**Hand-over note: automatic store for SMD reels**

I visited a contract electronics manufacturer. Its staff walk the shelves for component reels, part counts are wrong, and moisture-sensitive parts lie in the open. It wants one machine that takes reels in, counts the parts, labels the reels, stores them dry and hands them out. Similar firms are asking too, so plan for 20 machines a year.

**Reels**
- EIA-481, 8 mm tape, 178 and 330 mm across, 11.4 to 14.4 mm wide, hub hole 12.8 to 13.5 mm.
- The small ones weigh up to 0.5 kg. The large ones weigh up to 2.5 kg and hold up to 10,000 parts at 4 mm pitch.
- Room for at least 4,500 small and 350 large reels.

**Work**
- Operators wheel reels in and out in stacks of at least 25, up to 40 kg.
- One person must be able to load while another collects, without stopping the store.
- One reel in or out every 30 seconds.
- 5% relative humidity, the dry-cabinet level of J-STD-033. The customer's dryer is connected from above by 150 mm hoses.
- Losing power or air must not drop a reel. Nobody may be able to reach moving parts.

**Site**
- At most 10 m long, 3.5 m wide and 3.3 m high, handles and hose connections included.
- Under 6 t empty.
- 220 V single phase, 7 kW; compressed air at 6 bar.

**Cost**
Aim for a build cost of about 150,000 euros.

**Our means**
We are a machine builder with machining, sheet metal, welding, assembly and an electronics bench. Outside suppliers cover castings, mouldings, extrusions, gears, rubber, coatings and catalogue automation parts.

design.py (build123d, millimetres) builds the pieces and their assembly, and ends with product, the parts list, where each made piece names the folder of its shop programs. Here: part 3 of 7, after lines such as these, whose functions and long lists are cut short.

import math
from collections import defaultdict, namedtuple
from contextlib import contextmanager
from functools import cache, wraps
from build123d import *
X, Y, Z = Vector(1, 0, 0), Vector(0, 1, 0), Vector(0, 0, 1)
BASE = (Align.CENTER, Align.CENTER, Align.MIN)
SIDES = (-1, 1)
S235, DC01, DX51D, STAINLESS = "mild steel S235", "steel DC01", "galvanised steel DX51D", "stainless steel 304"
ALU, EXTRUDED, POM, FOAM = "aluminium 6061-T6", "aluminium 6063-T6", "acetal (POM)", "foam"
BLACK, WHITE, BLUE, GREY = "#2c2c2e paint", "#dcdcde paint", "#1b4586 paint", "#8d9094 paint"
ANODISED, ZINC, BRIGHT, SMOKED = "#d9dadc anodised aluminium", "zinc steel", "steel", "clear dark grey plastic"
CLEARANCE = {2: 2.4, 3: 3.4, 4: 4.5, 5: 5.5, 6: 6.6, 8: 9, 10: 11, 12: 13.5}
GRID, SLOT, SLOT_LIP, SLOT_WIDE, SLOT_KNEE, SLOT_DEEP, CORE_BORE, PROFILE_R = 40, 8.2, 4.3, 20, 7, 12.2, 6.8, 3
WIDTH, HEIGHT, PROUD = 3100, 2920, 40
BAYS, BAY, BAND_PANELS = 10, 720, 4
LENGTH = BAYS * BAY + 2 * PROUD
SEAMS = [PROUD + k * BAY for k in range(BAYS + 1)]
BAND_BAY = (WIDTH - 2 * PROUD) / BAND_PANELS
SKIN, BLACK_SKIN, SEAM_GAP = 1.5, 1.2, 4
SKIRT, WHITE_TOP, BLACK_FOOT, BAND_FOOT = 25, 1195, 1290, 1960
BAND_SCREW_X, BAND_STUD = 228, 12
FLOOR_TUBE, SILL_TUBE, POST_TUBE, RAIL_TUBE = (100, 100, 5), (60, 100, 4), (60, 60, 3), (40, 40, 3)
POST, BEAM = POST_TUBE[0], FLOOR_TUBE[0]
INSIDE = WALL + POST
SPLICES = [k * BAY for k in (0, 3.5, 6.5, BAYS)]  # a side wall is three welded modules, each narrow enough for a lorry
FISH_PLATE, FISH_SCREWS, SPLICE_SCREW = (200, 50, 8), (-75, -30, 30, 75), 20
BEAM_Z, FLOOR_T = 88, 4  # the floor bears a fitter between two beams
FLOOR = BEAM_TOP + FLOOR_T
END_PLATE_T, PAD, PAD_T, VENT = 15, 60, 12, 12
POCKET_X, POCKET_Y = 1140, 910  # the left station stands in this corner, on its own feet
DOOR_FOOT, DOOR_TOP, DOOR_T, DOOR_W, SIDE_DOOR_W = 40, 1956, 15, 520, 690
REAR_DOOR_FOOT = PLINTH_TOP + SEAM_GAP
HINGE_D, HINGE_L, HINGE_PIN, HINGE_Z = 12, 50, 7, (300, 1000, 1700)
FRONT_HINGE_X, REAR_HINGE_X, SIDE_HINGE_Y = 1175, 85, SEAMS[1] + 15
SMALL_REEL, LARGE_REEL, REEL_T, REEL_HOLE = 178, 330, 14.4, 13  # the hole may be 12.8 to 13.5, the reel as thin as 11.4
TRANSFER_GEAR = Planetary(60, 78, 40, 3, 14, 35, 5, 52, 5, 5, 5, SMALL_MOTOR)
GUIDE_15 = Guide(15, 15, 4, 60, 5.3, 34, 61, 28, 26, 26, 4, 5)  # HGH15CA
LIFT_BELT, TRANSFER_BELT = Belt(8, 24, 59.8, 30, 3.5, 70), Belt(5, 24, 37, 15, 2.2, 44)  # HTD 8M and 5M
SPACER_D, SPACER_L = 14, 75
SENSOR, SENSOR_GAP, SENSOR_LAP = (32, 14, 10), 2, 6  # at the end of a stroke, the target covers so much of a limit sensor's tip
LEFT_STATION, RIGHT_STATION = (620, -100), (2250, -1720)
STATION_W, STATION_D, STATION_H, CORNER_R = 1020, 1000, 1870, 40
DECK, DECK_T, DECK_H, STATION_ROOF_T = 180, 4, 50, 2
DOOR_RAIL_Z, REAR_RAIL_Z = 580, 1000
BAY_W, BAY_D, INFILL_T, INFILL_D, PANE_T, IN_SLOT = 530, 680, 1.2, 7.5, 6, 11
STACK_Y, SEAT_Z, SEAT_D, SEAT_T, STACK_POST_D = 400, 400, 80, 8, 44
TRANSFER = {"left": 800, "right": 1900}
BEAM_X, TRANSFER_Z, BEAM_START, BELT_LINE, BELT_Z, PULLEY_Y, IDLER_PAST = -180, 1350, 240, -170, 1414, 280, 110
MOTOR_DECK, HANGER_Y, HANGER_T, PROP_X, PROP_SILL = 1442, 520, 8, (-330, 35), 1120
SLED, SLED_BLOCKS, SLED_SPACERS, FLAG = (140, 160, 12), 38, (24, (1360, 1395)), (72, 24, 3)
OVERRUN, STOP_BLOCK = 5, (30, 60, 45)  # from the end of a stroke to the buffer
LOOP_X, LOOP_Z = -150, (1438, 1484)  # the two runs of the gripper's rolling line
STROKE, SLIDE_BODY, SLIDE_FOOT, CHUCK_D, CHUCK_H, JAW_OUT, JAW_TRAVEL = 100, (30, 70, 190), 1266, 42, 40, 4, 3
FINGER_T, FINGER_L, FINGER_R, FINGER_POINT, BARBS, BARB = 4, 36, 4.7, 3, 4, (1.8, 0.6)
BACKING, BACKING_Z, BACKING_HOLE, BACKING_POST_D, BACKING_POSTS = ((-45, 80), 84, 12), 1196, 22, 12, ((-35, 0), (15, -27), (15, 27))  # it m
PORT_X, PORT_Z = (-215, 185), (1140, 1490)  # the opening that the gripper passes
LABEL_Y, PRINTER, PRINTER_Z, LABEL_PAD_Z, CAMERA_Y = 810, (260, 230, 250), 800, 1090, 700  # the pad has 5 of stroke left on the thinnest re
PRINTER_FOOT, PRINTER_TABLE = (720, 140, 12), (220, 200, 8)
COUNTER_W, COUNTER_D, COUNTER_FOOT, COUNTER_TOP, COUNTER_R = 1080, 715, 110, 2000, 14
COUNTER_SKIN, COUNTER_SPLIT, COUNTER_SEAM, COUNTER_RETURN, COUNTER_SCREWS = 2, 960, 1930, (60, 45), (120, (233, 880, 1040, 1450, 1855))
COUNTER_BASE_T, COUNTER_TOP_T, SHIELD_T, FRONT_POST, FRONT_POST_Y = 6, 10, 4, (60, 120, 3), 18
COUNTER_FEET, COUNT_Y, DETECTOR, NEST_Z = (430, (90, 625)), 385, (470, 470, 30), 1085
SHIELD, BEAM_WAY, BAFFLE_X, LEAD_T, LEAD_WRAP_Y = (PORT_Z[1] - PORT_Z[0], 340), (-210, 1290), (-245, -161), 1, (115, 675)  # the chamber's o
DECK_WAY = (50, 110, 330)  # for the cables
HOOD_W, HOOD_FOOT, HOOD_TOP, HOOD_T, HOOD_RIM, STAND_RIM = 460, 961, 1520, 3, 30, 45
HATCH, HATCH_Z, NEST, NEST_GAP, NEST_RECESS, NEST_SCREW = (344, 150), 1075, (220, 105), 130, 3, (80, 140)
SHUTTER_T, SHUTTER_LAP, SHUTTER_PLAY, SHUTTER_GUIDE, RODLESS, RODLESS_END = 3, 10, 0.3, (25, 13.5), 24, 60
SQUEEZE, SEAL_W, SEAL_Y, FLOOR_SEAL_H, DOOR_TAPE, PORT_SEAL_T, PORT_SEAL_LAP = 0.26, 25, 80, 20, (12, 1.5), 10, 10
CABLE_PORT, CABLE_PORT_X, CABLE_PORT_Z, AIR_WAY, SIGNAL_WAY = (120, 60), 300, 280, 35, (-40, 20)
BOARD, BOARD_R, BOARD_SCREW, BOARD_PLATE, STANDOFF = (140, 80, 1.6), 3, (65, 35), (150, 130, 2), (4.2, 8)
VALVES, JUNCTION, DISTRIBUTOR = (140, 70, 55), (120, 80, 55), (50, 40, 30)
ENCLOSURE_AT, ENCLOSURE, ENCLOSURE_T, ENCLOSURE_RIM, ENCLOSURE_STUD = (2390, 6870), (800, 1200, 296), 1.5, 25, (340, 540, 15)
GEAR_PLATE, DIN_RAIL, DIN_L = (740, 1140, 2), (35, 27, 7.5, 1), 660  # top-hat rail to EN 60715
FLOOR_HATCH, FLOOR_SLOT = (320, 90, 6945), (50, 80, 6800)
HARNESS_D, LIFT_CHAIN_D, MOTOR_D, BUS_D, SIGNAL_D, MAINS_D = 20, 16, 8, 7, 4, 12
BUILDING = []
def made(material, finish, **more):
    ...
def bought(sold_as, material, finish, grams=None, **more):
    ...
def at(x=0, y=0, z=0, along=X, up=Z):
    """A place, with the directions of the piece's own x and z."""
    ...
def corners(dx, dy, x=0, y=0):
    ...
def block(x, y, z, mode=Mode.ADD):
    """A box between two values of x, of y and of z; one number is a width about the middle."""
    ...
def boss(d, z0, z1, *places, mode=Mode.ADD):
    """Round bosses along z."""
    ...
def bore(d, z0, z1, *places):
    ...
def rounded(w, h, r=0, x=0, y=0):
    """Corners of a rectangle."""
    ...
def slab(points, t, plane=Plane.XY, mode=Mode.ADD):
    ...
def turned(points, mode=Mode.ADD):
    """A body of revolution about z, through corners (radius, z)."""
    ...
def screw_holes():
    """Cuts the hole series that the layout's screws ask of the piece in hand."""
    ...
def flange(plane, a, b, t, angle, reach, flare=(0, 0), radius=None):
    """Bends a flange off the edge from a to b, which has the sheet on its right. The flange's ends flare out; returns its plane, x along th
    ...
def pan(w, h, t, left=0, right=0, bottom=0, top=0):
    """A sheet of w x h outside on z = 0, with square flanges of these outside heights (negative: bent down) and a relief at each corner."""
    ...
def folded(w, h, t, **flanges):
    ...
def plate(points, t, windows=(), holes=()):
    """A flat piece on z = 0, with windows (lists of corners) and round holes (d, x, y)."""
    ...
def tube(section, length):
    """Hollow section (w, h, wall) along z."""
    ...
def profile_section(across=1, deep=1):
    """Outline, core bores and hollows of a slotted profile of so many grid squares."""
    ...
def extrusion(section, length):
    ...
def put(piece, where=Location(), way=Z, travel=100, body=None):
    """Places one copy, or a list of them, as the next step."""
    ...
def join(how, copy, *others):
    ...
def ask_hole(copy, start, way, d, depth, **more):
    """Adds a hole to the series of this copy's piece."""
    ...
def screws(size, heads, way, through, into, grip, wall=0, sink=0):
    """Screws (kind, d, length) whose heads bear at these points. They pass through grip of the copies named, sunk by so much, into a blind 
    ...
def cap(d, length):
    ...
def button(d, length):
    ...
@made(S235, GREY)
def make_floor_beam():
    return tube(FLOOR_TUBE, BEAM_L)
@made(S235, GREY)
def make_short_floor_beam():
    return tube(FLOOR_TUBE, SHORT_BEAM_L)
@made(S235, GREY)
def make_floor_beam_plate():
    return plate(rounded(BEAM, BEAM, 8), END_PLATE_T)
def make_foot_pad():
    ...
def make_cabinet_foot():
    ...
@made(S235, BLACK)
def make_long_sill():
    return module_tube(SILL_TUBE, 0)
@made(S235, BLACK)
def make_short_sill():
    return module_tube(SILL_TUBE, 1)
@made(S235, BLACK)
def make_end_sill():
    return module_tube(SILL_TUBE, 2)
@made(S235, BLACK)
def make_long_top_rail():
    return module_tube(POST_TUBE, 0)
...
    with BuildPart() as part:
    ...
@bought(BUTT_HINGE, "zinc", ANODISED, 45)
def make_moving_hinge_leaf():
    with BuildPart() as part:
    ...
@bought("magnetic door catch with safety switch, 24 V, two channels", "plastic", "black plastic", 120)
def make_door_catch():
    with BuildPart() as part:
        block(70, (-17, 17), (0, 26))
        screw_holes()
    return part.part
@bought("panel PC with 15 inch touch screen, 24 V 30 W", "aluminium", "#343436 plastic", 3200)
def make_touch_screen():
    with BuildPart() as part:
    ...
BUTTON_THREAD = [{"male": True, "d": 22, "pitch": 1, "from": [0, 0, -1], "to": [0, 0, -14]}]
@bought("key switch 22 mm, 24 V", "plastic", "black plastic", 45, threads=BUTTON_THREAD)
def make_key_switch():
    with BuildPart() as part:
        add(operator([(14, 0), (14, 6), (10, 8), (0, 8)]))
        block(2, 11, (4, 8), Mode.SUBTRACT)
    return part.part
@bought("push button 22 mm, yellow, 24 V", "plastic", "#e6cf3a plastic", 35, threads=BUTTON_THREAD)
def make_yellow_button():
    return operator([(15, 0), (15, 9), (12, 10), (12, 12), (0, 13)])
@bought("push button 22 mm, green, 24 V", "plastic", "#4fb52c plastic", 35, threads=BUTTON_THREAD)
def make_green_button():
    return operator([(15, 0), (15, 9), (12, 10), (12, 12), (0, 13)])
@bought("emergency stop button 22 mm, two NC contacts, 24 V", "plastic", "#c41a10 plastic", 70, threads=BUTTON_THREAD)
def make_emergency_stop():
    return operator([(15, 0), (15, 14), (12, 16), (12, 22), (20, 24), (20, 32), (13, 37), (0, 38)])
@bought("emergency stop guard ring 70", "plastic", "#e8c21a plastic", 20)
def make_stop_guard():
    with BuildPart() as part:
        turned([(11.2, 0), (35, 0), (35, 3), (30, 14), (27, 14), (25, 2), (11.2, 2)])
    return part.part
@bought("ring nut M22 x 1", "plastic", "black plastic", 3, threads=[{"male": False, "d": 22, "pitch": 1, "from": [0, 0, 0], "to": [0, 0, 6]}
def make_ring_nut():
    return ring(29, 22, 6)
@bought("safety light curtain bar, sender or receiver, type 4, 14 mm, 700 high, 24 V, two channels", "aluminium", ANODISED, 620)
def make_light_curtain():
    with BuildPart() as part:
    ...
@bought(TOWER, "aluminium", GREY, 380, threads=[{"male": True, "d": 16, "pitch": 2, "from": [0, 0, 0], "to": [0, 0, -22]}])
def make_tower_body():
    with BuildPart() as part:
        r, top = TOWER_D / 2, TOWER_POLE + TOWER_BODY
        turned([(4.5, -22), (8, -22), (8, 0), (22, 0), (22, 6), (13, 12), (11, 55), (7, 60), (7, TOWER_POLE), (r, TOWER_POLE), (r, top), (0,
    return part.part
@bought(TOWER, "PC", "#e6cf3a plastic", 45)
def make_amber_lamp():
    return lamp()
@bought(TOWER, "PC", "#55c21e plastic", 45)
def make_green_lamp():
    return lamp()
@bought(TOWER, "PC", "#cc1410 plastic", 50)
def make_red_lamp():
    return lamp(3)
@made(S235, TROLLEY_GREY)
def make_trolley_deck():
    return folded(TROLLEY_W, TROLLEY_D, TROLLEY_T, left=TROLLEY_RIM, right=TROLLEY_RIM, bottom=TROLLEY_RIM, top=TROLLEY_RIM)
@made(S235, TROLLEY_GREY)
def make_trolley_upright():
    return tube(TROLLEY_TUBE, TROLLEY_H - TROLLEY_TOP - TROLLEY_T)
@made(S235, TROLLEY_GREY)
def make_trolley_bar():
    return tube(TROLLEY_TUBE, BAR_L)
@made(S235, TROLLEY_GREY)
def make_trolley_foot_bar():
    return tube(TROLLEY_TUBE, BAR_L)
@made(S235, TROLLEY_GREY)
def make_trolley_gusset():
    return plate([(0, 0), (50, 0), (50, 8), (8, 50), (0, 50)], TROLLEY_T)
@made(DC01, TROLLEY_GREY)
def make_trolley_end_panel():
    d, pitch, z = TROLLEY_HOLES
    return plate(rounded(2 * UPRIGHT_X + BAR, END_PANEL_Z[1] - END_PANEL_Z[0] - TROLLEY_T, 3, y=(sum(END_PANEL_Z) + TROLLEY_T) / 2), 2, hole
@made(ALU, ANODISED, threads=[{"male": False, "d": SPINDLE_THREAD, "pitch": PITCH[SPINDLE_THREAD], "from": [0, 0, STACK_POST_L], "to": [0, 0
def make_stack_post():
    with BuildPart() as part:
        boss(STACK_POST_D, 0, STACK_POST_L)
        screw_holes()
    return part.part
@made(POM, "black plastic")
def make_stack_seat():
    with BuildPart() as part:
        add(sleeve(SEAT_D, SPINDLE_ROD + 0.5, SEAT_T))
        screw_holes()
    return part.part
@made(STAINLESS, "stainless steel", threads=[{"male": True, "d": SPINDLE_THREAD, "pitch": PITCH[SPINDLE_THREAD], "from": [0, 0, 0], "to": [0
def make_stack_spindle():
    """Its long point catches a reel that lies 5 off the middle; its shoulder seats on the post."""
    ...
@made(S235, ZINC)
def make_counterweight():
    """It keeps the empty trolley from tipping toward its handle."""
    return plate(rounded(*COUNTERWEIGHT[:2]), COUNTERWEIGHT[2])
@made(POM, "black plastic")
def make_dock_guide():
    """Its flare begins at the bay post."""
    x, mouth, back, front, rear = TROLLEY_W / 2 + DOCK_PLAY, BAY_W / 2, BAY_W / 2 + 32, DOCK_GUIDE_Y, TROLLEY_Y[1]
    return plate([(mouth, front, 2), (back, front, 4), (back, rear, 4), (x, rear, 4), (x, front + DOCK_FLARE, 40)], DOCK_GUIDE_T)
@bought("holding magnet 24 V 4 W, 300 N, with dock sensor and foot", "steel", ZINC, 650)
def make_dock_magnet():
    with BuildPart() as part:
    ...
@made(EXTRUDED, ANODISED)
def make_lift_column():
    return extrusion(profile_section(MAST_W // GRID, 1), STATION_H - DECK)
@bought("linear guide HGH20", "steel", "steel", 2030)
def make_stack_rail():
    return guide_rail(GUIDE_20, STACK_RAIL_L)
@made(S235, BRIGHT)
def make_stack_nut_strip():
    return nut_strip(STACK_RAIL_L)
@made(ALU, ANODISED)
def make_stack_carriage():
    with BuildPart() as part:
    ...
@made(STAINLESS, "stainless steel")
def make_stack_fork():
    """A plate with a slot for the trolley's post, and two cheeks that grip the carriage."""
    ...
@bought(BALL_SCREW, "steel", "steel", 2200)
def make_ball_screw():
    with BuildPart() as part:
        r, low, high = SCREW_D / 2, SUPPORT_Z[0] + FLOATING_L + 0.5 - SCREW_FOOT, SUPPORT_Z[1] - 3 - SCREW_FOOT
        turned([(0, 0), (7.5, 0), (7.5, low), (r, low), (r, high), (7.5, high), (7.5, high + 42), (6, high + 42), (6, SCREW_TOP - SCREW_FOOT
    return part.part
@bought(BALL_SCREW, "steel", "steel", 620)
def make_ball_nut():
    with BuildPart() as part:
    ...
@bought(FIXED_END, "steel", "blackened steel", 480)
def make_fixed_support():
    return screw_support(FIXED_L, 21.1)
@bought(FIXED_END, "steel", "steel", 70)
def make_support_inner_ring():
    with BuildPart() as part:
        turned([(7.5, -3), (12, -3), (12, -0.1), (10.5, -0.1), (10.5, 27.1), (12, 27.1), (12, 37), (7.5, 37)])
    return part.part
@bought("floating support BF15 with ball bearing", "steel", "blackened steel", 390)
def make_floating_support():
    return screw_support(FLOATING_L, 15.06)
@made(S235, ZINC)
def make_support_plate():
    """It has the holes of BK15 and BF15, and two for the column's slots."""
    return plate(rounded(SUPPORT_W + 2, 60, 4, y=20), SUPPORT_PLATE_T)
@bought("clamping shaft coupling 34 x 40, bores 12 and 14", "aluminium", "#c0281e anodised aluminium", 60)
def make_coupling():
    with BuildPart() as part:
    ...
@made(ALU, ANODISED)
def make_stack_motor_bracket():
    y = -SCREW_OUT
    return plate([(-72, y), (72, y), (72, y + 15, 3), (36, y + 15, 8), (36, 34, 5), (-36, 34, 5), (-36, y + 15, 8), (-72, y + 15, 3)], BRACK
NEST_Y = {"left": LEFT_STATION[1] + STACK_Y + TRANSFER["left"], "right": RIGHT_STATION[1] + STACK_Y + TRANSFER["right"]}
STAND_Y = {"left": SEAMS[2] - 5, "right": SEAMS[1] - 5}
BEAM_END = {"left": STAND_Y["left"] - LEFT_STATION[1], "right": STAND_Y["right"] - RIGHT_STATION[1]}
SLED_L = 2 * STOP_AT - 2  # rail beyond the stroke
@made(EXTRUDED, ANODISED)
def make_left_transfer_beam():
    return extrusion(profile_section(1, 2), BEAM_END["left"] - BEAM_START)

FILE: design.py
@made(EXTRUDED, ANODISED)
def make_right_transfer_beam():
    return extrusion(profile_section(1, 2), BEAM_END["right"] - BEAM_START)


@bought("linear guide HGH15", "steel", "steel", 1390)
def make_left_transfer_rail():
    return guide_rail(GUIDE_15, TRANSFER["left"] + SLED_L)


@bought("linear guide HGH15", "steel", "steel", 2990)
def make_right_transfer_rail():
    return guide_rail(GUIDE_15, TRANSFER["right"] + SLED_L)


@bought("linear guide HGH15", "steel", "steel", 180)
def make_transfer_block():
    return guide_block(GUIDE_15)


@made(S235, BRIGHT)
def make_left_nut_strip():
    return nut_strip(TRANSFER["left"] + SLED_L)


@made(S235, BRIGHT)
def make_right_nut_strip():
    return nut_strip(TRANSFER["right"] + SLED_L)


@bought("open timing belt HTD 5M-15, steel cord, 2.2 m", "TPU", "black rubber", 130)
def make_left_transfer_belt():
    return belt_loop(TRANSFER_BELT, STACK_Y + TRANSFER["left"] + IDLER_PAST - PULLEY_Y)


@bought("open timing belt HTD 5M-15, steel cord, 4.4 m", "TPU", "black rubber", 260)
def make_right_transfer_belt():
    return belt_loop(TRANSFER_BELT, STACK_Y + TRANSFER["right"] + IDLER_PAST - PULLEY_Y)


PULLEY_HALF = TRANSFER_BELT.width / 2 + 3


@bought("timing pulley 24-5M-15, bore 14", "aluminium", ANODISED, 65)
def make_transfer_pulley():
    with BuildPart() as part:
        toothed_wheel(TRANSFER_BELT, MOTOR_DECK - BELT_Z)
        boss(28, 12, MOTOR_DECK - BELT_Z - PULLEY_HALF)
        keyed_bore(TRANSFER_GEAR)
    return part.part


IDLER_UNIT, IDLER_FOOT = "toothed idler 24-5M-15 on two ball bearings", BELT_Z - TRANSFER_Z - GRID - 10


@bought(IDLER_UNIT, "aluminium", ANODISED, 60)
def make_transfer_idler():
    with BuildPart() as part:
        toothed_wheel(TRANSFER_BELT, IDLER_FOOT)
        bore(14.1, 0, 40)
    return part.part


@bought(IDLER_UNIT, "steel", "steel", 35)
def make_transfer_idler_hub():
    with BuildPart() as part:
        low, high = IDLER_FOOT - PULLEY_HALF - 0.1, IDLER_FOOT + PULLEY_HALF + 0.1
        turned([(3.3, 0), (9, 0), (9, low), (7, low), (7, high), (9, high), (9, high + 2), (3.3, high + 2)])
    return part.part


@made(ALU, ANODISED)
def make_transfer_idler_plate():
    return plate(rounded(GRID, 95, 4, y=-27.5), 10)


@made(S235, ZINC)
def make_transfer_motor_bracket():
    with BuildPart() as part:
        pan(72, 76, DECK_T, left=TRANSFER_Z - GRID + 5 - MOTOR_DECK)
        bore(TRANSFER_GEAR.pilot + 0.3, 0, DECK_T, (BELT_LINE - BRACKET_X, 0))
        screw_holes()
    return part.part


BRACKET_X = BEAM_X - GRID / 2 - DECK_T + 36


@made(ALU, ANODISED)
def make_beam_hanger():
    return plate(rounded(80, STATION_H - 4 - TRANSFER_Z + GRID, 5, y=(STATION_H - 4 + TRANSFER_Z - GRID) / 2), HANGER_T)


@made(S235, ZINC)
def make_beam_prop():
    """It stands on the rear rail, beside the reel's way, and holds the beam sideways."""
    t, (left, right), foot, top = DECK_T, PROP_X, REAR_RAIL_Z - GRID / 2, TRANSFER_Z + GRID
    edge = BEAM_X - GRID / 2 - 2 * t
    with BuildPart() as part:
        slab([(left, foot, 6), (right, foot, 6), (right, PROP_SILL, 6), (edge - 10, PROP_SILL, 20), (edge - 10, top - 2 * GRID, 4), (edge, top - 2 * GRID), (edge, top), (edge - 45, top, 10), (left, PROP_SILL, 40)], t)
        flange(Plane.XY, (edge, top), (edge, top - 2 * GRID), t, 90, 52)
        screw_holes()
    return part.part


@made(ALU, ANODISED)
def make_transfer_stop():
    return plate(rounded(*STOP_BLOCK[:2]), STOP_BLOCK[2])


SLED_X, SLED_Z = BEAM_X + GRID / 2 + GUIDE_15.high, TRANSFER_Z - GRID / 2
SLED_FOOT = TRANSFER_Z - GRID - SENSOR[2] - SENSOR_GAP


@made(ALU, ANODISED)
def make_transfer_sled():
    half = [(SLED[0] / 2, SLED_FOOT - SLED_Z, 5), (SLED[0] / 2, 35, 10), (35, 70, 10), (35, 108, 5)]
    return plate(half + [(-x, *rest) for x, *rest in half[::-1]], SLED[2])


@made(S235, ZINC)
def make_sensor_flag():
    """It reaches from the sled under the beam's limit sensors."""
    return plate(rounded(*FLAG[:2], 3, -FLAG[0] / 2), FLAG[2])


@bought("self-adhesive lead sheet 1 mm, 560 x 230", "lead", "#6d7075 paint", 1400)
def make_lead_wrap():
    """Round the right beam where it crosses the X-ray chamber, up to both sides of the rail."""
    with BuildPart() as part:
        long = LEAD_WRAP_Y[1] - LEAD_WRAP_Y[0]
        slab(rounded(GRID + 2 * LEAD_T, 2 * GRID + 2 * LEAD_T, PROFILE_R + LEAD_T), long)
        slab(rounded(GRID, 2 * GRID, PROFILE_R), long, mode=Mode.SUBTRACT)
        slab(rounded(GRID, GUIDE_15.rail_w + 0.4, 0, -GRID / 2, SLED_Z - TRANSFER_Z), long, mode=Mode.SUBTRACT)
    return part.part


BELT_FACE = BELT_LINE + TRANSFER_BELT.outside / 2 + TRANSFER_BELT.thick


@made(ALU, ANODISED)
def make_transfer_belt_block():
    return plate(rounded(44, 36, 3), SLED_X - BELT_FACE)


@bought("toothed clamping plate 5M-15", "aluminium", ANODISED, 25)
def make_transfer_belt_clamp():
    return plate(rounded(44, 36), 8)


AIR_SLIDE, SLIDE_BACK = f"guided air cylinder with slide table, bore 20, stroke {STROKE}, 6 bar, with spring-applied rod lock and reed switches", SLED_X + SLED[2] + SPACER_L


@bought(AIR_SLIDE, "aluminium", ANODISED, 1200)
def make_air_slide_body():
    with BuildPart() as part:
        block((SLIDE_BACK, SLIDE_BACK + SLIDE_BODY[0]), SLIDE_BODY[1], (14, 14 + SLIDE_BODY[2]))
        block((SLIDE_BACK, SLIDE_BACK + SLIDE_BODY[0]), (-SLIDE_BODY[1] / 2 - 22, 0), (20, 60))  # the lock shuts when the air fails
        bore(10.1, 14, 14 + STROKE + 50, (SLIDE_BACK + 20, -11), (SLIDE_BACK + 20, 11))
        screw_holes()
    return part.part


@bought(AIR_SLIDE, "aluminium", ANODISED, 620)
def make_air_slide_table():
    with BuildPart() as part:
        face = SLIDE_BACK + SLIDE_BODY[0] + 0.1
        block((SLIDE_BACK, CHUCK_D / 2 + 3), SLIDE_BODY[1], (0, 13.9))
        block((face, face + 12), SLIDE_BODY[1], (0, SLIDE_BODY[2]))
        boss(10, 0, 14 + STROKE + 40, (SLIDE_BACK + 20, -11), (SLIDE_BACK + 20, 11))
        screw_holes()
    return part.part


CHUCK = "three-jaw gripper actuator, air cylinder bore 25, 6 bar, grips when the air fails"


@bought(CHUCK, "aluminium", ANODISED, 120)
def make_chuck_body():
    with BuildPart() as part:
        boss(CHUCK_D, -CHUCK_H, 0)
        with Locations((0, 0, -CHUCK_H)), PolarLocations(13, 3):
            Box(20, 6.1, 3, align=BASE, mode=Mode.SUBTRACT)
            with Locations((0, 0, 2.9)):
                Box(20, 9.1, 3.2, align=BASE, mode=Mode.SUBTRACT)
        screw_holes()
    return part.part


@bought(CHUCK, "steel", "steel", 8)
def make_chuck_jaw():
    with BuildPart() as part:
        block((5, 19), 6, (-JAW_OUT, 3))
        block((5, 19), 9, (3, 6))
        screw_holes()
    return part.part


@made(STAINLESS, "stainless steel")
def make_gripper_finger():
    """Three of them open in the reel's hub hole, which they meet at half their travel; the barbs bite upward into the plastic."""
    (pitch, deep), first = BARB, FINGER_POINT - FINGER_L
    barbs = [p for k in range(BARBS) for p in ((FINGER_R, first + k * pitch), (FINGER_R - deep, first + k * pitch, 0.25))]
    return plate([(1.5, 0), (1.5, -FINGER_L), (2, -FINGER_L), *barbs, (FINGER_R, first + BARBS * pitch), (FINGER_R, -8, 1), (19, -8), (19, 0)], FINGER_T)


@made(ALU, ANODISED)
def make_backing_plate():
    """It presses the reel flat while the fingers grip, and bears the label pad's push."""
    (rear, front), w, t = BACKING
    return plate(rounded(front - rear, w, 12, (front + rear) / 2), t, holes=[(BACKING_HOLE, 0, 0)])


BACKING_POST_L = SLIDE_FOOT - BACKING_Z - BACKING[2]


@made(ALU, ANODISED)
def make_backing_post():
    return sleeve(BACKING_POST_D, CLEARANCE[6], BACKING_POST_L)


@made(S235, ZINC)
def make_camera_plate():
    return plate(rounded(GRID / 2 + 60 - BEAM_X, 110, 8, x=(BEAM_X - GRID / 2 + 60) / 2), DECK_T)


@bought("code reading camera, 16 megapixel, with ring light, 24 V 15 W", "aluminium", "black plastic", 650)
def make_code_camera():
    with BuildPart() as part:
        block(60, 60, (0, 55))
        boss(42, 55, 100)
        turned([(21, 85), (60, 85), (60, 105), (30, 105), (30, 92), (21, 92)])
        screw_holes()
    return part.part


@made(S235, GREY)
def make_printer_stand():
    return tube(FLOOR_TUBE, PRINTER_Z - DECK - PRINTER_FOOT[2] - PRINTER_TABLE[2])


@made(S235, GREY)
def make_printer_foot():
    """It spans the deck toward the station's rear feet."""
    return plate(rounded(*PRINTER_FOOT[:2], 10), PRINTER_FOOT[2])


@made(S235, GREY)
def make_printer_table():
    return plate(rounded(*PRINTER_TABLE[:2], 10), PRINTER_TABLE[2], holes=[(VENT, 0, 0)])


LABELLER = "print-and-apply labeller 220 V 250 W with air cylinder and vacuum pad"


@bought(LABELLER, "steel", "#55585c paint", 16000)
def make_labeller():
    with BuildPart() as part:
        slab(rounded(*PRINTER[:2], 12), PRINTER[2])
        with Locations(at(-40, -PRINTER[1] / 2, 120, X, -Y)):
            Cylinder(85, 30, align=BASE)
        bore(12.1, PRINTER[2] - STROKE - 50, PRINTER[2], (45, -20), (45, 20))
        screw_holes()
    return part.part


@bought(LABELLER, "aluminium", ANODISED, 450)
def make_label_pad():
    with BuildPart() as part:
        top = LABEL_PAD_Z - PRINTER_Z
        boss(12, PRINTER[2] - STROKE - 40, top - 12, (45, -20), (45, 20))
        block((20, 70), 80, (top - 12, top))
    return part.part


# ---------------------------------------------------------------- shutters

HATCH_STROKE, SHIELD_STROKE, SHIELD_Z = HATCH[1] + SHUTTER_LAP, SHIELD[1] + SHUTTER_LAP, sum(PORT_Z) / 2
BRIDGE = SHUTTER_GUIDE[0] + 4  # a shield's carriage reaches over its upper guide

# What runs through a shut shield, as height, width of its slot, and the x that the slot reaches: beam, rail, belt, and both runs of the gripper's line
PASSAGES = [(TRANSFER_Z, 2 * GRID + 6, BEAM_X + GRID / 2 + 3), (SLED_Z, GUIDE_15.rail_w + 4, BEAM_X + GRID / 2 + GUIDE_15.rail_h + 2),
            (BELT_Z, TRANSFER_BELT.width + 4, BELT_FACE + 2), *[(z, MOTOR_D + 2, LOOP_X + MOTOR_D / 2 + 1) for z in LOOP_Z]]


@made(ALU, ANODISED)
def make_hatch_shutter():
    return plate(rounded(HATCH[0] + 2 * SHUTTER_LAP, HATCH[1] + 2 * SHUTTER_LAP, 5), SHUTTER_T)


@made(S235, ZINC)
def make_shield_shutter():
    """It slides sideways on its lower guide, so it stays where it is without air; x is up, and its comb closes round the transfer."""
    x, y = (size / 2 + SHUTTER_LAP for size in SHIELD)
    nose, chin = BEAM_WAY[0] - SHUTTER_LAP, BEAM_WAY[1] - SHUTTER_LAP - SHIELD_Z
    with BuildPart() as part:
        slab([(-x, -y, 5), (chin, -y, 5), (chin, nose, 3), (x, nose, 3), (x, y, 5), (-x, y, 5)], SHUTTER_T)
        for z, wide, reach in PASSAGES:
            block((z - SHIELD_Z - wide / 2, z - SHIELD_Z + wide / 2), (nose, reach), (0, SHUTTER_T), Mode.SUBTRACT)
        screw_holes()
    return part.part


@made(S235, ZINC)
def make_shield_baffle():
    """It is dropped over the beam and the belt's return run, and laps the shut shield's comb."""
    (left, right), foot, top, slit = BAFFLE_X, BEAM_WAY[1] - SHUTTER_LAP, PORT_Z[1] - 0.5, 2 * BELT_LINE - BELT_FACE + TRANSFER_BELT.thick / 2
    back, over, high = BEAM_X - GRID / 2 - LEAD_T - 1, TRANSFER_Z + GRID + LEAD_T + 1, BELT_Z + TRANSFER_BELT.width / 2 + 2
    return plate([(left, foot, 4), (back, foot), (back, over), (slit - 3, over), (slit - 3, high), (slit + 3, high), (slit + 3, over), (right, over), (right, top), (left, top, 4)], SHUTTER_T)


@made(S235, ZINC)
def make_baffle_packer():
    left, right, foot, top = BAFFLE_X[0], BEAM_WAY[0] - SHUTTER_LAP - 2, BEAM_WAY[1] - SHUTTER_LAP, PORT_Z[1] + SHUTTER_LAP
    return plate(rounded(right - left, top - foot, 4, (left + right) / 2, (top + foot) / 2), SHIELD_T)


def shutter_guide_section():
    (w, h), groove = SHUTTER_GUIDE, SHUTTER_T + 2 * SHUTTER_PLAY
    return [(-w, 0), (-SHUTTER_LAP - SHUTTER_PLAY, 0), (-SHUTTER_LAP - SHUTTER_PLAY, groove), (0, groove), (0, h), (-w, h)]


def shutter_guide(length):
    """A rebated strip along z."""
    with BuildPart() as part:
        slab(shutter_guide_section(), length, Plane.XY.offset(-length / 2))
        screw_holes()
    return part.part


@made(POM, "black plastic")
def make_hatch_guide():
    return shutter_guide(HATCH[1] + HATCH_STROKE + 2 * SHUTTER_LAP)


@made(POM, "black plastic")
def make_shield_guide():
    return shutter_guide(SHIELD[1] + SHIELD_STROKE + 2 * SHUTTER_LAP)


def rodless(stroke):
    return f"rodless air cylinder, bore 16, stroke {stroke}, 6 bar, with 24 V valve and reed switches"


def rodless_barrel(stroke):
    with BuildPart() as part:
        block(RODLESS, stroke + 2 * RODLESS_END, (0, RODLESS))
        block(10.2, stroke + 70.2, (6, RODLESS - 4), Mode.SUBTRACT)
        block(6.2, stroke + 70.2, (6, RODLESS), Mode.SUBTRACT)
        screw_holes()
    return part.part


def rodless_carriage(bridge=0):
    """Its lug reaches down to the shutter, so far beside the barrel."""
    with BuildPart() as part:
        half, foot, lug = RODLESS / 2, SHUTTER_PLAY + SHUTTER_T, -RODLESS / 2 - bridge
        slab([(lug - 26, foot), (lug - 0.1, foot), (lug - 0.1, RODLESS + 0.1), (half, RODLESS + 0.1), (half, RODLESS + 9), (lug - 7, RODLESS + 9), (lug - 7, foot + 6), (lug - 26, foot + 6)], 70, Plane.XZ.offset(-35))
        block(6, 70, (10, RODLESS + 1))
        block(10, 70, (6.1, RODLESS - 4.1))
        screw_holes()
    return part.part


@bought(rodless(HATCH_STROKE), "aluminium", ANODISED, 330)
def make_hatch_cylinder():
    return rodless_barrel(HATCH_STROKE)


@bought(rodless(HATCH_STROKE), "aluminium", "black plastic", 110)
def make_hatch_carriage():
    return rodless_carriage()


@bought(rodless(SHIELD_STROKE), "aluminium", ANODISED, 520)
def make_shield_cylinder():
    return rodless_barrel(SHIELD_STROKE)


@bought(rodless(SHIELD_STROKE), "aluminium", "black plastic", 150)
def make_shield_carriage():
    return rodless_carriage(BRIDGE)


# ---------------------------------------------------------------- X-ray counter

COUNTER_LOW, COUNTER_HIGH, COUNTER_X = COUNTER_FOOT + COUNTER_BASE_T, COUNTER_TOP - COUNTER_TOP_T, COUNTER_W / 2 - COUNTER_SKIN - POST / 2
REAR_POST_Y = COUNTER_D - COUNTER_SKIN - SHIELD_T  # rear face of the rear posts
COUNTER_BAY = (FRONT_POST_Y + FRONT_POST[1], REAR_POST_Y - POST)


def counter_outline():
    x, r = COUNTER_W / 2, COUNTER_R + COUNTER_SKIN
    return [(-x, 0, r), (x, 0, r), (x, COUNTER_D, 6), (-x, COUNTER_D, 6)]

@made(S235, WHITE)
def make_counter_base():
    return plate(counter_outline(), COUNTER_BASE_T, holes=[(17, s * COUNTER_FEET[0], y) for s in SIDES for y in COUNTER_FEET[1]])


@made(S235, WHITE)
def make_counter_top():
    return plate(counter_outline(), COUNTER_TOP_T)


@made(S235, WHITE)
def make_counter_front_post():
    return tube(FRONT_POST, COUNTER_HIGH - COUNTER_LOW)


@made(S235, WHITE)
def make_counter_rear_post():
    return tube(POST_TUBE, COUNTER_HIGH - COUNTER_LOW)


@made(S235, WHITE)
def make_counter_rail():
    return tube(POST_TUBE, COUNTER_BAY[1] - COUNTER_BAY[0])


@made(S235, WHITE)
def make_counter_brow():
    return tube(POST_TUBE, 2 * COUNTER_X - POST)


@made(S235, WHITE)
def make_counter_deck():
    return plate(rounded(2 * COUNTER_X + POST - 16, COUNTER_BAY[1] - COUNTER_BAY[0] - 4, 5), SHIELD_T, [rounded(*DECK_WAY[:2], 20, DECK_WAY[2])])


def shield_wall(top):
    return plate(rounded(2 * COUNTER_X + 24, top - COUNTER_LOW, 4, y=(top + COUNTER_LOW) / 2), SHIELD_T,
                 [rounded(PORT_X[1] - PORT_X[0], SHIELD[0], 4, sum(PORT_X) / 2, SHIELD_Z), rounded(*CABLE_PORT, 4, CABLE_PORT_X, CABLE_PORT_Z)])


@made(S235, WHITE)
def make_counter_front():
    return shield_wall(COUNTER_SEAM)


@made(S235, WHITE)
def make_counter_back():
    return shield_wall(COUNTER_HIGH)


CHAMBER_FOOT, CHAMBER_X = NEST_Z - DETECTOR[2], COUNTER_W / 2 - COUNTER_SKIN - LEAD_T - 1


@made(S235, ZINC)
def make_chamber_wall():
    """It carries a shield. What scatters through the slots of that rises too steeply to pass the outer wall's port."""
    x, (foot, top), (left, sill) = SHIELD[1] / 2, PORT_Z, BEAM_WAY
    port = [(-x, foot, 4), (x, foot, 4), (x, top, 4), (left, top, 4), (left, sill, 4), (-x, sill, 4)]
    return plate(rounded(2 * CHAMBER_X, COUNTER_HIGH - 0.5 - CHAMBER_FOOT, 3, y=(COUNTER_HIGH - 0.5 + CHAMBER_FOOT) / 2), SHIELD_T, [port])


def counter_side(h):
    """Face on z = 0, front edge toward -x; both edges return round the posts."""
    t = COUNTER_SKIN
    x0, x1 = COUNTER_R + t - COUNTER_D / 2, COUNTER_D / 2 - 3 * t
    with BuildPart() as part:
        slab(rounded(x1 - x0, h, x=(x0 + x1) / 2), t)
        flange(Plane.XY, (x0, -h / 2), (x0, h / 2), t, 90, COUNTER_RETURN[0] - COUNTER_R - t, radius=COUNTER_R)
        flange(Plane.XY, (x1, h / 2), (x1, -h / 2), t, 90, COUNTER_RETURN[1] - 3 * t, radius=2 * t)
        screw_holes()
    return part.part


UPPER_SIDE_H, LOWER_SIDE_H = COUNTER_HIGH - COUNTER_SPLIT - 2, COUNTER_SPLIT - COUNTER_LOW - 2


@made(DC01, WHITE)
def make_upper_left_counter_panel():
    return counter_side(UPPER_SIDE_H)


@made(DC01, WHITE)
def make_upper_right_counter_panel():
    return counter_side(UPPER_SIDE_H)


@made(DC01, WHITE)
def make_lower_left_counter_panel():
    return counter_side(LOWER_SIDE_H)


@made(DC01, WHITE)
def make_lower_right_counter_panel():
    return counter_side(LOWER_SIDE_H)


LINER_Z = (NEST_Z - DETECTOR[2] + 2, COUNTER_HIGH - 2)


@bought("self-adhesive lead sheet 1 mm", "lead", "#6d7075 paint", 5300)
def make_lead_liner():
    return plate(rounded(COUNTER_BAY[1] - COUNTER_BAY[0] - 4, LINER_Z[1] - LINER_Z[0]), LEAD_T)


@bought("eye bolt DIN 580 M12", "steel", ZINC, 180, threads=[{"male": True, "d": 12, "pitch": 1.75, "from": [0, 0, 0], "to": [0, 0, -20]}])
def make_eye_bolt():
    with BuildPart() as part:
        turned([(0, -20), (6, -20), (6, 0), (15, 0), (15, 4), (10, 10), (0, 10)])
        with Locations(at(0, 0, 28, Y, X)):
            Torus(21, 6)
    return part.part


@bought("sealed microfocus X-ray tube 50 kV with collimator", "steel", "#c9b56a paint", 9000)
def make_xray_tube():
    with BuildPart() as part:
        slab(rounded(150, 260, 12), 150)
        turned([(0, 150), (45, 150), (45, 175), (22, 175), (40, 230), (36, 230), (0, 190)])
        screw_holes()
    return part.part


@bought("flat-panel X-ray detector 434 x 434, 24 V 40 W", "aluminium", "black plastic", 7500)
def make_xray_detector():
    with BuildPart() as part:
        slab(rounded(*DETECTOR[:2], 15), DETECTOR[2])
        screw_holes()
    return part.part


@bought("high-voltage generator 50 kV, 220 V 1500 W, with interlock input", "steel", GREY, 24000)
def make_xray_generator():
    with BuildPart() as part:
        slab(rounded(420, 360, 8), 180)
        with Locations((0, 0, 180)), GridLocations(24, 1, 12, 1):
            Box(8, 240, 6, mode=Mode.SUBTRACT)
        screw_holes()
    return part.part


# ---------------------------------------------------------------- hoods and nests

HOOD_Y = {"left": LEFT_STATION[1] + STATION_D + 1, "right": RIGHT_STATION[1] + STATION_D + REAR_POST_Y + SHIELD_T}
HOOD_IN = HOOD_W - 2 * HOOD_T


@made(DX51D, ZINC)
def make_nest_stand():
    """Two upright slots take the beam's end at the height at which its station was levelled."""
    with BuildPart() as part:
        pan(HOOD_IN, HOOD_TOP - FLOOR, HOOD_T, left=STAND_RIM, right=STAND_RIM, bottom=STAND_RIM)
        with BuildSketch(), Locations(*[(-BEAM_X, TRANSFER_Z + s * GRID / 2 - (HOOD_TOP + FLOOR) / 2) for s in SIDES]):
            SlotCenterToCenter(8, CLEARANCE[8], rotation=90)
        extrude(amount=HOOD_T, mode=Mode.SUBTRACT)
        screw_holes()
    return part.part


def hood_pan(name):
    return folded(HOOD_IN, STAND_Y[name] - HOOD_Y[name], HOOD_T, left=HOOD_RIM, right=HOOD_RIM, top=HOOD_RIM * (name == "right"))


def hood_side(name, hatch=0):
    """x from the nest toward the rear, y is the height."""
    front, rear = HOOD_Y[name] - NEST_Y[name], STAND_Y[name] + STAND_RIM - NEST_Y[name]
    return plate(rounded(rear - front, HOOD_TOP - HOOD_FOOT, 3, (front + rear) / 2, (HOOD_TOP + HOOD_FOOT) / 2), HOOD_T, [rounded(*HATCH, 5, y=HATCH_Z)] * hatch)


@made(DX51D, ZINC)
def make_left_hood_floor():
    return hood_pan("left")


@made(DX51D, ZINC)
def make_left_hood_roof():
    return hood_pan("left")


@made(DX51D, ZINC)
def make_left_hood_side():
    return hood_side("left")


@made(DX51D, ZINC)
def make_left_hatch_side():
    return hood_side("left", 1)


@made(DX51D, ZINC)
def make_right_hood_floor():
    return hood_pan("right")


@made(DX51D, ZINC)
def make_right_hood_roof():
    return hood_pan("right")


@made(DX51D, ZINC)
def make_right_hood_side():
    return hood_side("right")


@made(DX51D, ZINC)
def make_right_hatch_side():
    return hood_side("right", 1)


NEST_FOOT = HOOD_FOOT + HOOD_RIM + SPACER_L
NEST_T = NEST_Z + 2 * NEST_RECESS - NEST_FOOT
NEST_STEPS = ((LARGE_REEL + 4, NEST_RECESS), (SMALL_REEL + 4, 2 * NEST_RECESS))


@made(POM, "black plastic")
def make_nest_cheek():
    """Each size of reel is centred by a recess of its own; the blade comes up between two cheeks."""
    with BuildPart() as part:
        slab(rounded(*NEST, 10, y=(NEST_GAP + NEST[1]) / 2), NEST_T)
        for d, deep in NEST_STEPS:
            bore(d, NEST_T - deep, NEST_T)
        screw_holes()
    return part.part


# ---------------------------------------------------------------- seals of the dry room


def free(gap):
    """Thickness of the foam for this gap."""
    return round(2 * gap / (1 - SQUEEZE)) / 2


def foam_strip(w, h):
    return f"self-adhesive closed-cell EPDM foam strip {w:g} x {h:g}, cut and joined", FOAM, "black rubber"


STATION_TOP = STATION_H + STATION_ROOF_T
SIDE_SEAL_T, TOP_SEAL_T = free(LEFT_STATION[0] - STATION_W / 2 - INSIDE), free(LINTEL_FOOT - STATION_TOP)
JAMB_X = FRONT_HINGE_X + 10 - POST / 2 - LEFT_STATION[0]  # the door post's face, from the left station's middle
JAMB_SEAL_T, FLOOR_SEAL_T, HOOD_SEAL_T = free(JAMB_X - STATION_W / 2 - PANE_T), free(POCKET_Y - LEFT_STATION[1] - STATION_D), free((GRID - INFILL_D) / 2 + 1)
COUNTER_GAP, COUNTER_FOAM = PROUD - SKIN - HOOD_Y["right"], (40, 65)


@made(FOAM, "black rubber")
def make_side_seal():
    """It follows the left station's rails and panes, and presses on the corner post."""
    x, pane = -STATION_W / 2, (GRID - PANE_T - STATION_W) / 2
    bays = [p for _, low, high in (LOWER_WINDOW, UPPER_WINDOW) for p in ((x, low + GRID / 2), (pane, low + GRID / 2), (pane, high - GRID / 2), (x, high - GRID / 2))]
    return plate([(x - SIDE_SEAL_T, FLOOR), (x, FLOOR), *bays, (x, STATION_TOP), (x - SIDE_SEAL_T, STATION_TOP)], SEAL_W)


@bought(*foam_strip(SEAL_W, TOP_SEAL_T))
def make_top_seal():
    with BuildPart() as part:
        block((-STATION_W / 2 - SIDE_SEAL_T, JAMB_X + 2), (0, SEAL_W), (0, TOP_SEAL_T))
    return part.part


@bought(*foam_strip(SEAL_W, JAMB_SEAL_T))
def make_jamb_seal():
    with BuildPart() as part:
        block((-JAMB_SEAL_T, 0), (0, SEAL_W), (0, STATION_TOP - FLOOR))
    return part.part


@bought(*foam_strip(FLOOR_SEAL_H, FLOOR_SEAL_T))
def make_floor_seal():
    """Round three sides of the left station's base, against the sill and the floor sheet's edge."""
    x, front, t = STATION_W / 2, SEAL_Y - LEFT_STATION[1], FLOOR_SEAL_T
    return plate([(-x - SIDE_SEAL_T, front), (-x, front), (-x, STATION_D), (x, STATION_D), (x, front), (x + t, front), (x + t, STATION_D + t), (-x - SIDE_SEAL_T, STATION_D + t)], FLOOR_SEAL_H)


@bought(*foam_strip(SEAL_W, HOOD_SEAL_T))
def make_hood_seal():
    x, foot, top = 2 - PORT_X[0], REAR_RAIL_Z + GRID / 2, HOOD_TOP - SEAL_W / 2
    half = [(x, top), (x, foot), (x + SEAL_W, foot), (x + SEAL_W, top + SEAL_W)]
    return plate(half + [(-u, z) for u, z in half[::-1]], HOOD_SEAL_T)


@bought(f"self-adhesive soft PU foam strip {COUNTER_FOAM[0]} x {COUNTER_FOAM[1]} with a sealed skin, cut and joined", FOAM, "black rubber")
def make_counter_seal():
    """Round the right hood; drawn as it lies, squeezed by 30% between the front wall and the counter."""
    w, h, wide = HOOD_W + 20, HOOD_TOP - HOOD_FOOT + 20, 2 * COUNTER_FOAM[0]
    return plate(rounded(w + wide, h + wide), COUNTER_GAP + 0.5, [rounded(w, h)])


def door_seal(w, foot=DOOR_FOOT):
    """On the frame, under the edges of the leaf; x is the height. A deeper strip hangs under the header, and one stands behind a plinth."""
    (wide, t), high, middle = DOOR_TAPE, DOOR_TOP - foot + 4, (DOOR_TOP + foot) / 2
    with BuildPart() as part:
        slab(rounded(high, w + 4, x=middle), t)
        slab(rounded(high - 2 * wide, w + 4 - 2 * wide, x=middle), t, mode=Mode.SUBTRACT)
        block((DOOR_TOP + 2 - wide, BAND_FOOT), w - 70, (-wide, 0))
        if foot > FLOOR:
            block((FLOOR, foot - 2 + wide), w - 70, (-wide, 0))
    return part.part


@bought(*foam_strip(*DOOR_TAPE))
def make_end_door_seal():
    return door_seal(DOOR_W)


@bought(*foam_strip(*DOOR_TAPE))
def make_rear_door_seal():
    return door_seal(DOOR_W, REAR_DOOR_FOOT)


@bought(*foam_strip(*DOOR_TAPE))
def make_side_door_seal():
    return door_seal(SIDE_DOOR_W)


def cable_seal(w, h, holes):
    """A pad over an opening that the plugs pass; its holes close on the leads."""
    return plate(rounded(w + 2 * PORT_SEAL_LAP, h + 2 * PORT_SEAL_LAP, 5), PORT_SEAL_T, holes=holes)


def cable_entry(w, h):
    return f"split self-adhesive foam cable entry for an opening {w} x {h}", FOAM, "black rubber"


@bought(*cable_entry(*CABLE_PORT))
def make_port_seal():
    return cable_seal(*CABLE_PORT, [(HARNESS_D, 0, 0), (BUS_D, AIR_WAY, 0), (BUS_D, *SIGNAL_WAY)])


@bought(*cable_entry(*FLOOR_SLOT[:2]))
def make_floor_port_seal():
    return cable_seal(*FLOOR_SLOT[:2], [(HARNESS_D, 0, 0)])


HARNESS_TERMINALS = {"right": (-110, 55), "crane": (30, 38), "left": (110, 58)}  # along the terminal strip, and out from the gear plate
GEAR_PLATE_Y = ENCLOSURE_AT[1] + ENCLOSURE_T + ENCLOSURE_STUD[2] + GEAR_PLATE[2]


@bought(*cable_entry(*FLOOR_HATCH[:2]))
def make_enclosure_seal():
    return cable_seal(*FLOOR_HATCH[:2], [(HARNESS_D, -x, GEAR_PLATE_Y + out - FLOOR_HATCH[2]) for x, out in HARNESS_TERMINALS.values()])


# ---------------------------------------------------------------- boards and control gear


@made("FR4", "#1c6b38 plastic")
def make_io_board():
    """Remote inputs and outputs on an RS-485 line."""
    return plate(rounded(*BOARD[:2], BOARD_R), BOARD[2], holes=[(3.2, *p) for p in corners(*BOARD_SCREW)])


@made(DX51D, ZINC)
def make_board_plate():
    return plate(rounded(*BOARD_PLATE[:2], 5), BOARD_PLATE[2], holes=[(STANDOFF[0], *p) for p in corners(*BOARD_SCREW)])


@bought("STANDOFF M3x8", "steel", ZINC)
def make_standoff():
    return ring(STANDOFF[0], 3, STANDOFF[1])


@bought("valve terminal, four 5/2 valves 24 V 1 W, 6 bar", "aluminium", "#9fb4c8 plastic", 780)
def make_valve_terminal():
    with BuildPart() as part:
        block(*VALVES[:2], (0, 12))
        block(100, VALVES[1], (12, 25))
        with Locations((0, 0, 25)), GridLocations(24, 1, 4, 1):
            Box(21, VALVES[1] - 4, VALVES[2] - 25, align=BASE)
        screw_holes()
    return part.part


def case(w, h, d):
    with BuildPart() as part:
        slab(rounded(w, h, 5), d)
        screw_holes()
    return part.part


@bought("module plug box for motor, bus, network, stop circuit, 24 V and air lines", "aluminium", GREY, 850)
def make_plug_box():
    return case(*JUNCTION)


@bought("plug distributor for two motors and two sensors, 24 V", "plastic", "black plastic", 90)
def make_plug_distributor():
    return case(*DISTRIBUTOR)


@bought("coded door safety switch 24 V, two channels", "plastic", "#c41a10 plastic", 15)
def make_door_switch():
    return case(*SENSOR)


@bought("inductive safety switch 24 V, two channels, range 5 mm", "plastic", "#e8c21a plastic", 20)
def make_shield_switch():
    return case(*SENSOR)


@bought("humidity and temperature sensor 24 V", "plastic", "#e9e9e4 plastic", 10)
def make_humidity_sensor():
    return case(*SENSOR)


@bought("emergency stop box, two NC contacts, 24 V", "plastic", "#e8c21a plastic", 180)
def make_aisle_stop():
    with BuildPart() as part:
        slab(rounded(56, 80, 6), 45)
        turned([(0, 45), (12, 45), (12, 60), (20, 62), (20, 70), (0, 74)])
        screw_holes()
    return part.part


@bought("steel enclosure 800 x 1200 x 300 with fan and filter, 24 V", "steel", "#c9cbcd paint", 34000)
def make_enclosure():
    """Back on z = 0, foot on y = 0."""
    (w, h, d), t = ENCLOSURE, ENCLOSURE_T
    with BuildPart() as part:
        block(w, (0, h), (0, d))
        block(w - 2 * t, (t, h - t), (t, d - 4), Mode.SUBTRACT)
        block(w - 2 * ENCLOSURE_RIM, (ENCLOSURE_RIM, h - ENCLOSURE_RIM), (t, d), Mode.SUBTRACT)
        boss(20, t, t + ENCLOSURE_STUD[2], *corners(*ENCLOSURE_STUD[:2], 0, h / 2))
        middle = FLOOR_HATCH[2] - ENCLOSURE_AT[1]
        block(FLOOR_HATCH[0], (0, t), (middle - FLOOR_HATCH[1] / 2, middle + FLOOR_HATCH[1] / 2), Mode.SUBTRACT)
        block(w, (500, 950), (170, 230), Mode.SUBTRACT)  # brush strips for the cables
        screw_holes()
    return part.part


@bought("enclosure cover 800 x 1200", "steel", "#c9cbcd paint", 14000)
def make_enclosure_cover():
    return plate(rounded(*ENCLOSURE[:2], 6), 2)


@made(DX51D, ZINC)
def make_gear_plate():
    return plate(rounded(*GEAR_PLATE[:2], 6), GEAR_PLATE[2])


def lugged(w, h, d):
    """A case with a lug above and below, and cooling ribs along one side."""
    with BuildPart() as part:
        block(w, h, (0, d))
        block(w, h + 30, (0, 3))
        with Locations((w / 2, 0, 0.4 * d)), GridLocations(1, 14, 1, int(h // 16)):
            Box(12, 7, 0.6 * d, mode=Mode.SUBTRACT)
        screw_holes()
    return part.part


LARGE_DRIVE, SMALL_DRIVE, PC_CASE, FILTER_CASE = (80, 170, 170), (55, 170, 150), (220, 150, 80), (110, 150, 65)


@bought("servo drive 220 V 1000 W, 18 A peak, with safe torque off and brake output", "aluminium", "#2a2c30 plastic", 1600)
def make_large_servo_drive():
    return lugged(*LARGE_DRIVE)


@bought("servo drive 220 V 400 W, 9 A peak, with safe torque off and brake output", "aluminium", "#2a2c30 plastic", 950)
def make_small_servo_drive():
    return lugged(*SMALL_DRIVE)


@bought("fanless industrial PC 24 V 60 W", "aluminium", "#55585c paint", 2600)
def make_industrial_pc():
    return lugged(*PC_CASE)


@bought("mains filter 250 V 36 A", "steel", ZINC, 1200)
def make_mains_filter():
    return lugged(*FILTER_CASE)


@bought("top-hat rail 35 x 7.5", "steel", ZINC, 230)
def make_din_rail():
    wide, foot, high, t = DIN_RAIL
    half = [(foot / 2, 0), (foot / 2, high - t), (wide / 2, high - t), (wide / 2, high), (foot / 2 - t, high), (foot / 2 - t, t)]
    with BuildPart() as part:
        slab(half + [(-y, z) for y, z in half[::-1]], DIN_L, Plane.YZ.offset(-DIN_L / 2))
        screw_holes()
    return part.part


DIN_H, DIN_D = 90, 70
DIN_WIDTHS = {"Circuit breaker": 36, "Contactor": 45, "Power supply": 65, "Safety controller": 45, "Motion controller": 95, "Network switch": 45, "Terminal strip": 320}

def din_device():
    """Two sprung barbs snap round the lips of the rail."""
    w, (wide, _, high, t) = DIN_WIDTHS[BUILDING[-1]], DIN_RAIL
    with BuildPart() as part:
        block(w, DIN_H, (4.5, DIN_D))
        block(w, DIN_H / 2, (DIN_D, DIN_D + 12))
        block(w, wide, (high - t, high), Mode.SUBTRACT)
        block(w, wide - 1.2, (0, high), Mode.SUBTRACT)
        with Locations(*[(0, s * (wide / 2 + 2.5), 4.5) for s in SIDES]):
            Box(w, 2, 16, align=BASE, mode=Mode.SUBTRACT)
    return part.part


@bought("two-pole circuit breaker 230 V 16 A, clips on the rail", "plastic", "#e9e9e4 plastic", 240)
def make_circuit_breaker():
    return din_device()


@bought("contactor 25 A with 24 V coil and forced contacts, clips on the rail", "plastic", "#55585c plastic", 420)
def make_contactor():
    return din_device()


@bought("power supply 220 V to 24 V 20 A, clips on the rail", "aluminium", ANODISED, 1100)
def make_power_supply():
    return din_device()


@bought("safety controller 24 V, clips on the rail", "plastic", "#e8c21a plastic", 280)
def make_safety_controller():
    return din_device()


@bought("motion controller 24 V with EtherCAT and RS-485, clips on the rail", "plastic", "#2a2c30 plastic", 450)
def make_motion_controller():
    return din_device()


@bought("network switch 24 V, 8 ports, clips on the rail", "aluminium", "#1b4586 paint", 380)
def make_network_switch():
    return din_device()


@bought("terminal strip 500 V 32 A with earth terminals, clips on the rail", "plastic", "#8d9094 plastic", 900)
def make_terminal_strip():
    return din_device()


@bought("lockable main switch 250 V 40 A for a 22 mm hole", "plastic", "#c41a10 plastic", 210, threads=BUTTON_THREAD)
def make_main_switch():
    with BuildPart() as part:
        turned([(0, -14), (11, -14), (11, 0), (32, 0), (32, 12), (0, 12)])
        block(12, 56, (12, 32))
        block(14, 14, (-60, -14))
    return part.part


@bought("cable gland M22 with strain relief", "plastic", "#8d9094 plastic", 25, threads=BUTTON_THREAD)
def make_mains_gland():
    with BuildPart() as part:
        turned([(6.5, -14), (11, -14), (11, 0), (15, 0), (15, 20), (10, 28), (6.5, 28)])
    return part.part


@bought("RJ45 panel socket for a 22 mm hole", "plastic", "black plastic", 25, threads=BUTTON_THREAD)
def make_network_socket():
    with BuildPart() as part:
        turned([(0, -30), (9, -30), (9, -14), (11, -14), (11, 0), (15, 0), (15, 14), (0, 14)])
        block(11.9, 8.3, (0, 14), Mode.SUBTRACT)
    return part.part


@bought("air inlet for 10 mm tube, for a 22 mm hole", "brass", "chrome", 60, threads=BUTTON_THREAD)
def make_air_inlet():
    with BuildPart() as part:
        turned([(5, -30), (9, -30), (9, -14), (11, -14), (11, 0), (14, 0), (14, 8), (9, 8), (9, 22), (5, 22)])
    return part.part


@bought("air service unit: filter, 6 bar regulator, 24 V dump valve and pressure switch", "aluminium", "#9fb4c8 plastic", 950)
def make_air_service_unit():
    with BuildPart() as part:
        block(50, 150, (0, 55))
        with Locations(at(0, -40, 30, Y, X), at(0, 40, 30, Y, X)):
            Cylinder(20, 110, align=BASE)
        screw_holes()
    return part.part


# ---------------------------------------------------------------- layout: cabinet

PART = {}  # copies that later stages are fixed to
BEAM_Y = [PROUD + BEAM / 2, *SEAMS[1:-1], LENGTH - PROUD - BEAM / 2]
POST_Y = [PROUD + POST / 2, *SEAMS[1:-1], LENGTH - PROUD - POST / 2]
BAND_STUDS_X = [PROUD + (n + 0.5) * BAND_BAY + side * BAND_SCREW_X for side in SIDES for n in range(BAND_PANELS)]
PANEL_SCREW, BLACK_SCREW = button(5, 8), ("Black", 5, 10)


def across(side):
    """A place on the cabinet's left (-1) or right side, from which x runs inward."""
    return (lambda x: x) if side < 0 else (lambda x: WIDTH - x)


def capped_beam(piece, end_plate, x0, y, z):
    """A tube along x with an end plate welded on at each end."""
    beam = put(piece, at(x0 + END_PLATE_T, y, z, Y, X))
    plates = [put(end_plate, at(x0, y, z, Y, X), -X), put(end_plate, at(WIDTH - INSIDE - END_PLATE_T, y, z, Y, X), X)]
    join("weld", beam, *plates)
    return beam, *plates


def feet_under(beam, places):
    pads = put(make_foot_pad, [at(x, y, BEAM_Z - BEAM / 2 - PAD_T) for x, y in places], -Z)
    join("weld", beam, *pads)
    for pad, (x, y) in zip(pads, places):
        ask_hole(pad, (x, y, BEAM_Z - BEAM / 2 - PAD_T), Z, 20, PAD_T, tap=True)
        ask_hole(beam, (x, y, BEAM_Z - BEAM / 2), Z, 22, 8)
    put(make_cabinet_foot, [at(x, y) for x, y in places], -Z)


def hinge_pins(post, x, y, inward):
    pins = put(make_hinge_pin, [at(x, y, z, inward.cross(Z)) for z in HINGE_Z], -inward)
    join("weld", post, *pins)


def splice_modules(side, tube_at, z, wall):
    x, out, seams = across(side), X * side, [PROUD + splice if side < 0 else LENGTH - PROUD - splice for splice in SPLICES[1:-1]]
    plates = put(make_fish_plate, [at(x(INSIDE), y, z, Y, -out) for y in seams], -out, 40)
    spots = [y + dy for dy in FISH_SCREWS for y in seams]
    screws(cap(6, 14), [(x(INSIDE + FISH_PLATE[2]), y, z) for y in spots], out, [plates * len(FISH_SCREWS)], [tube_at(y) for y in spots], FISH_PLATE[2], wall)
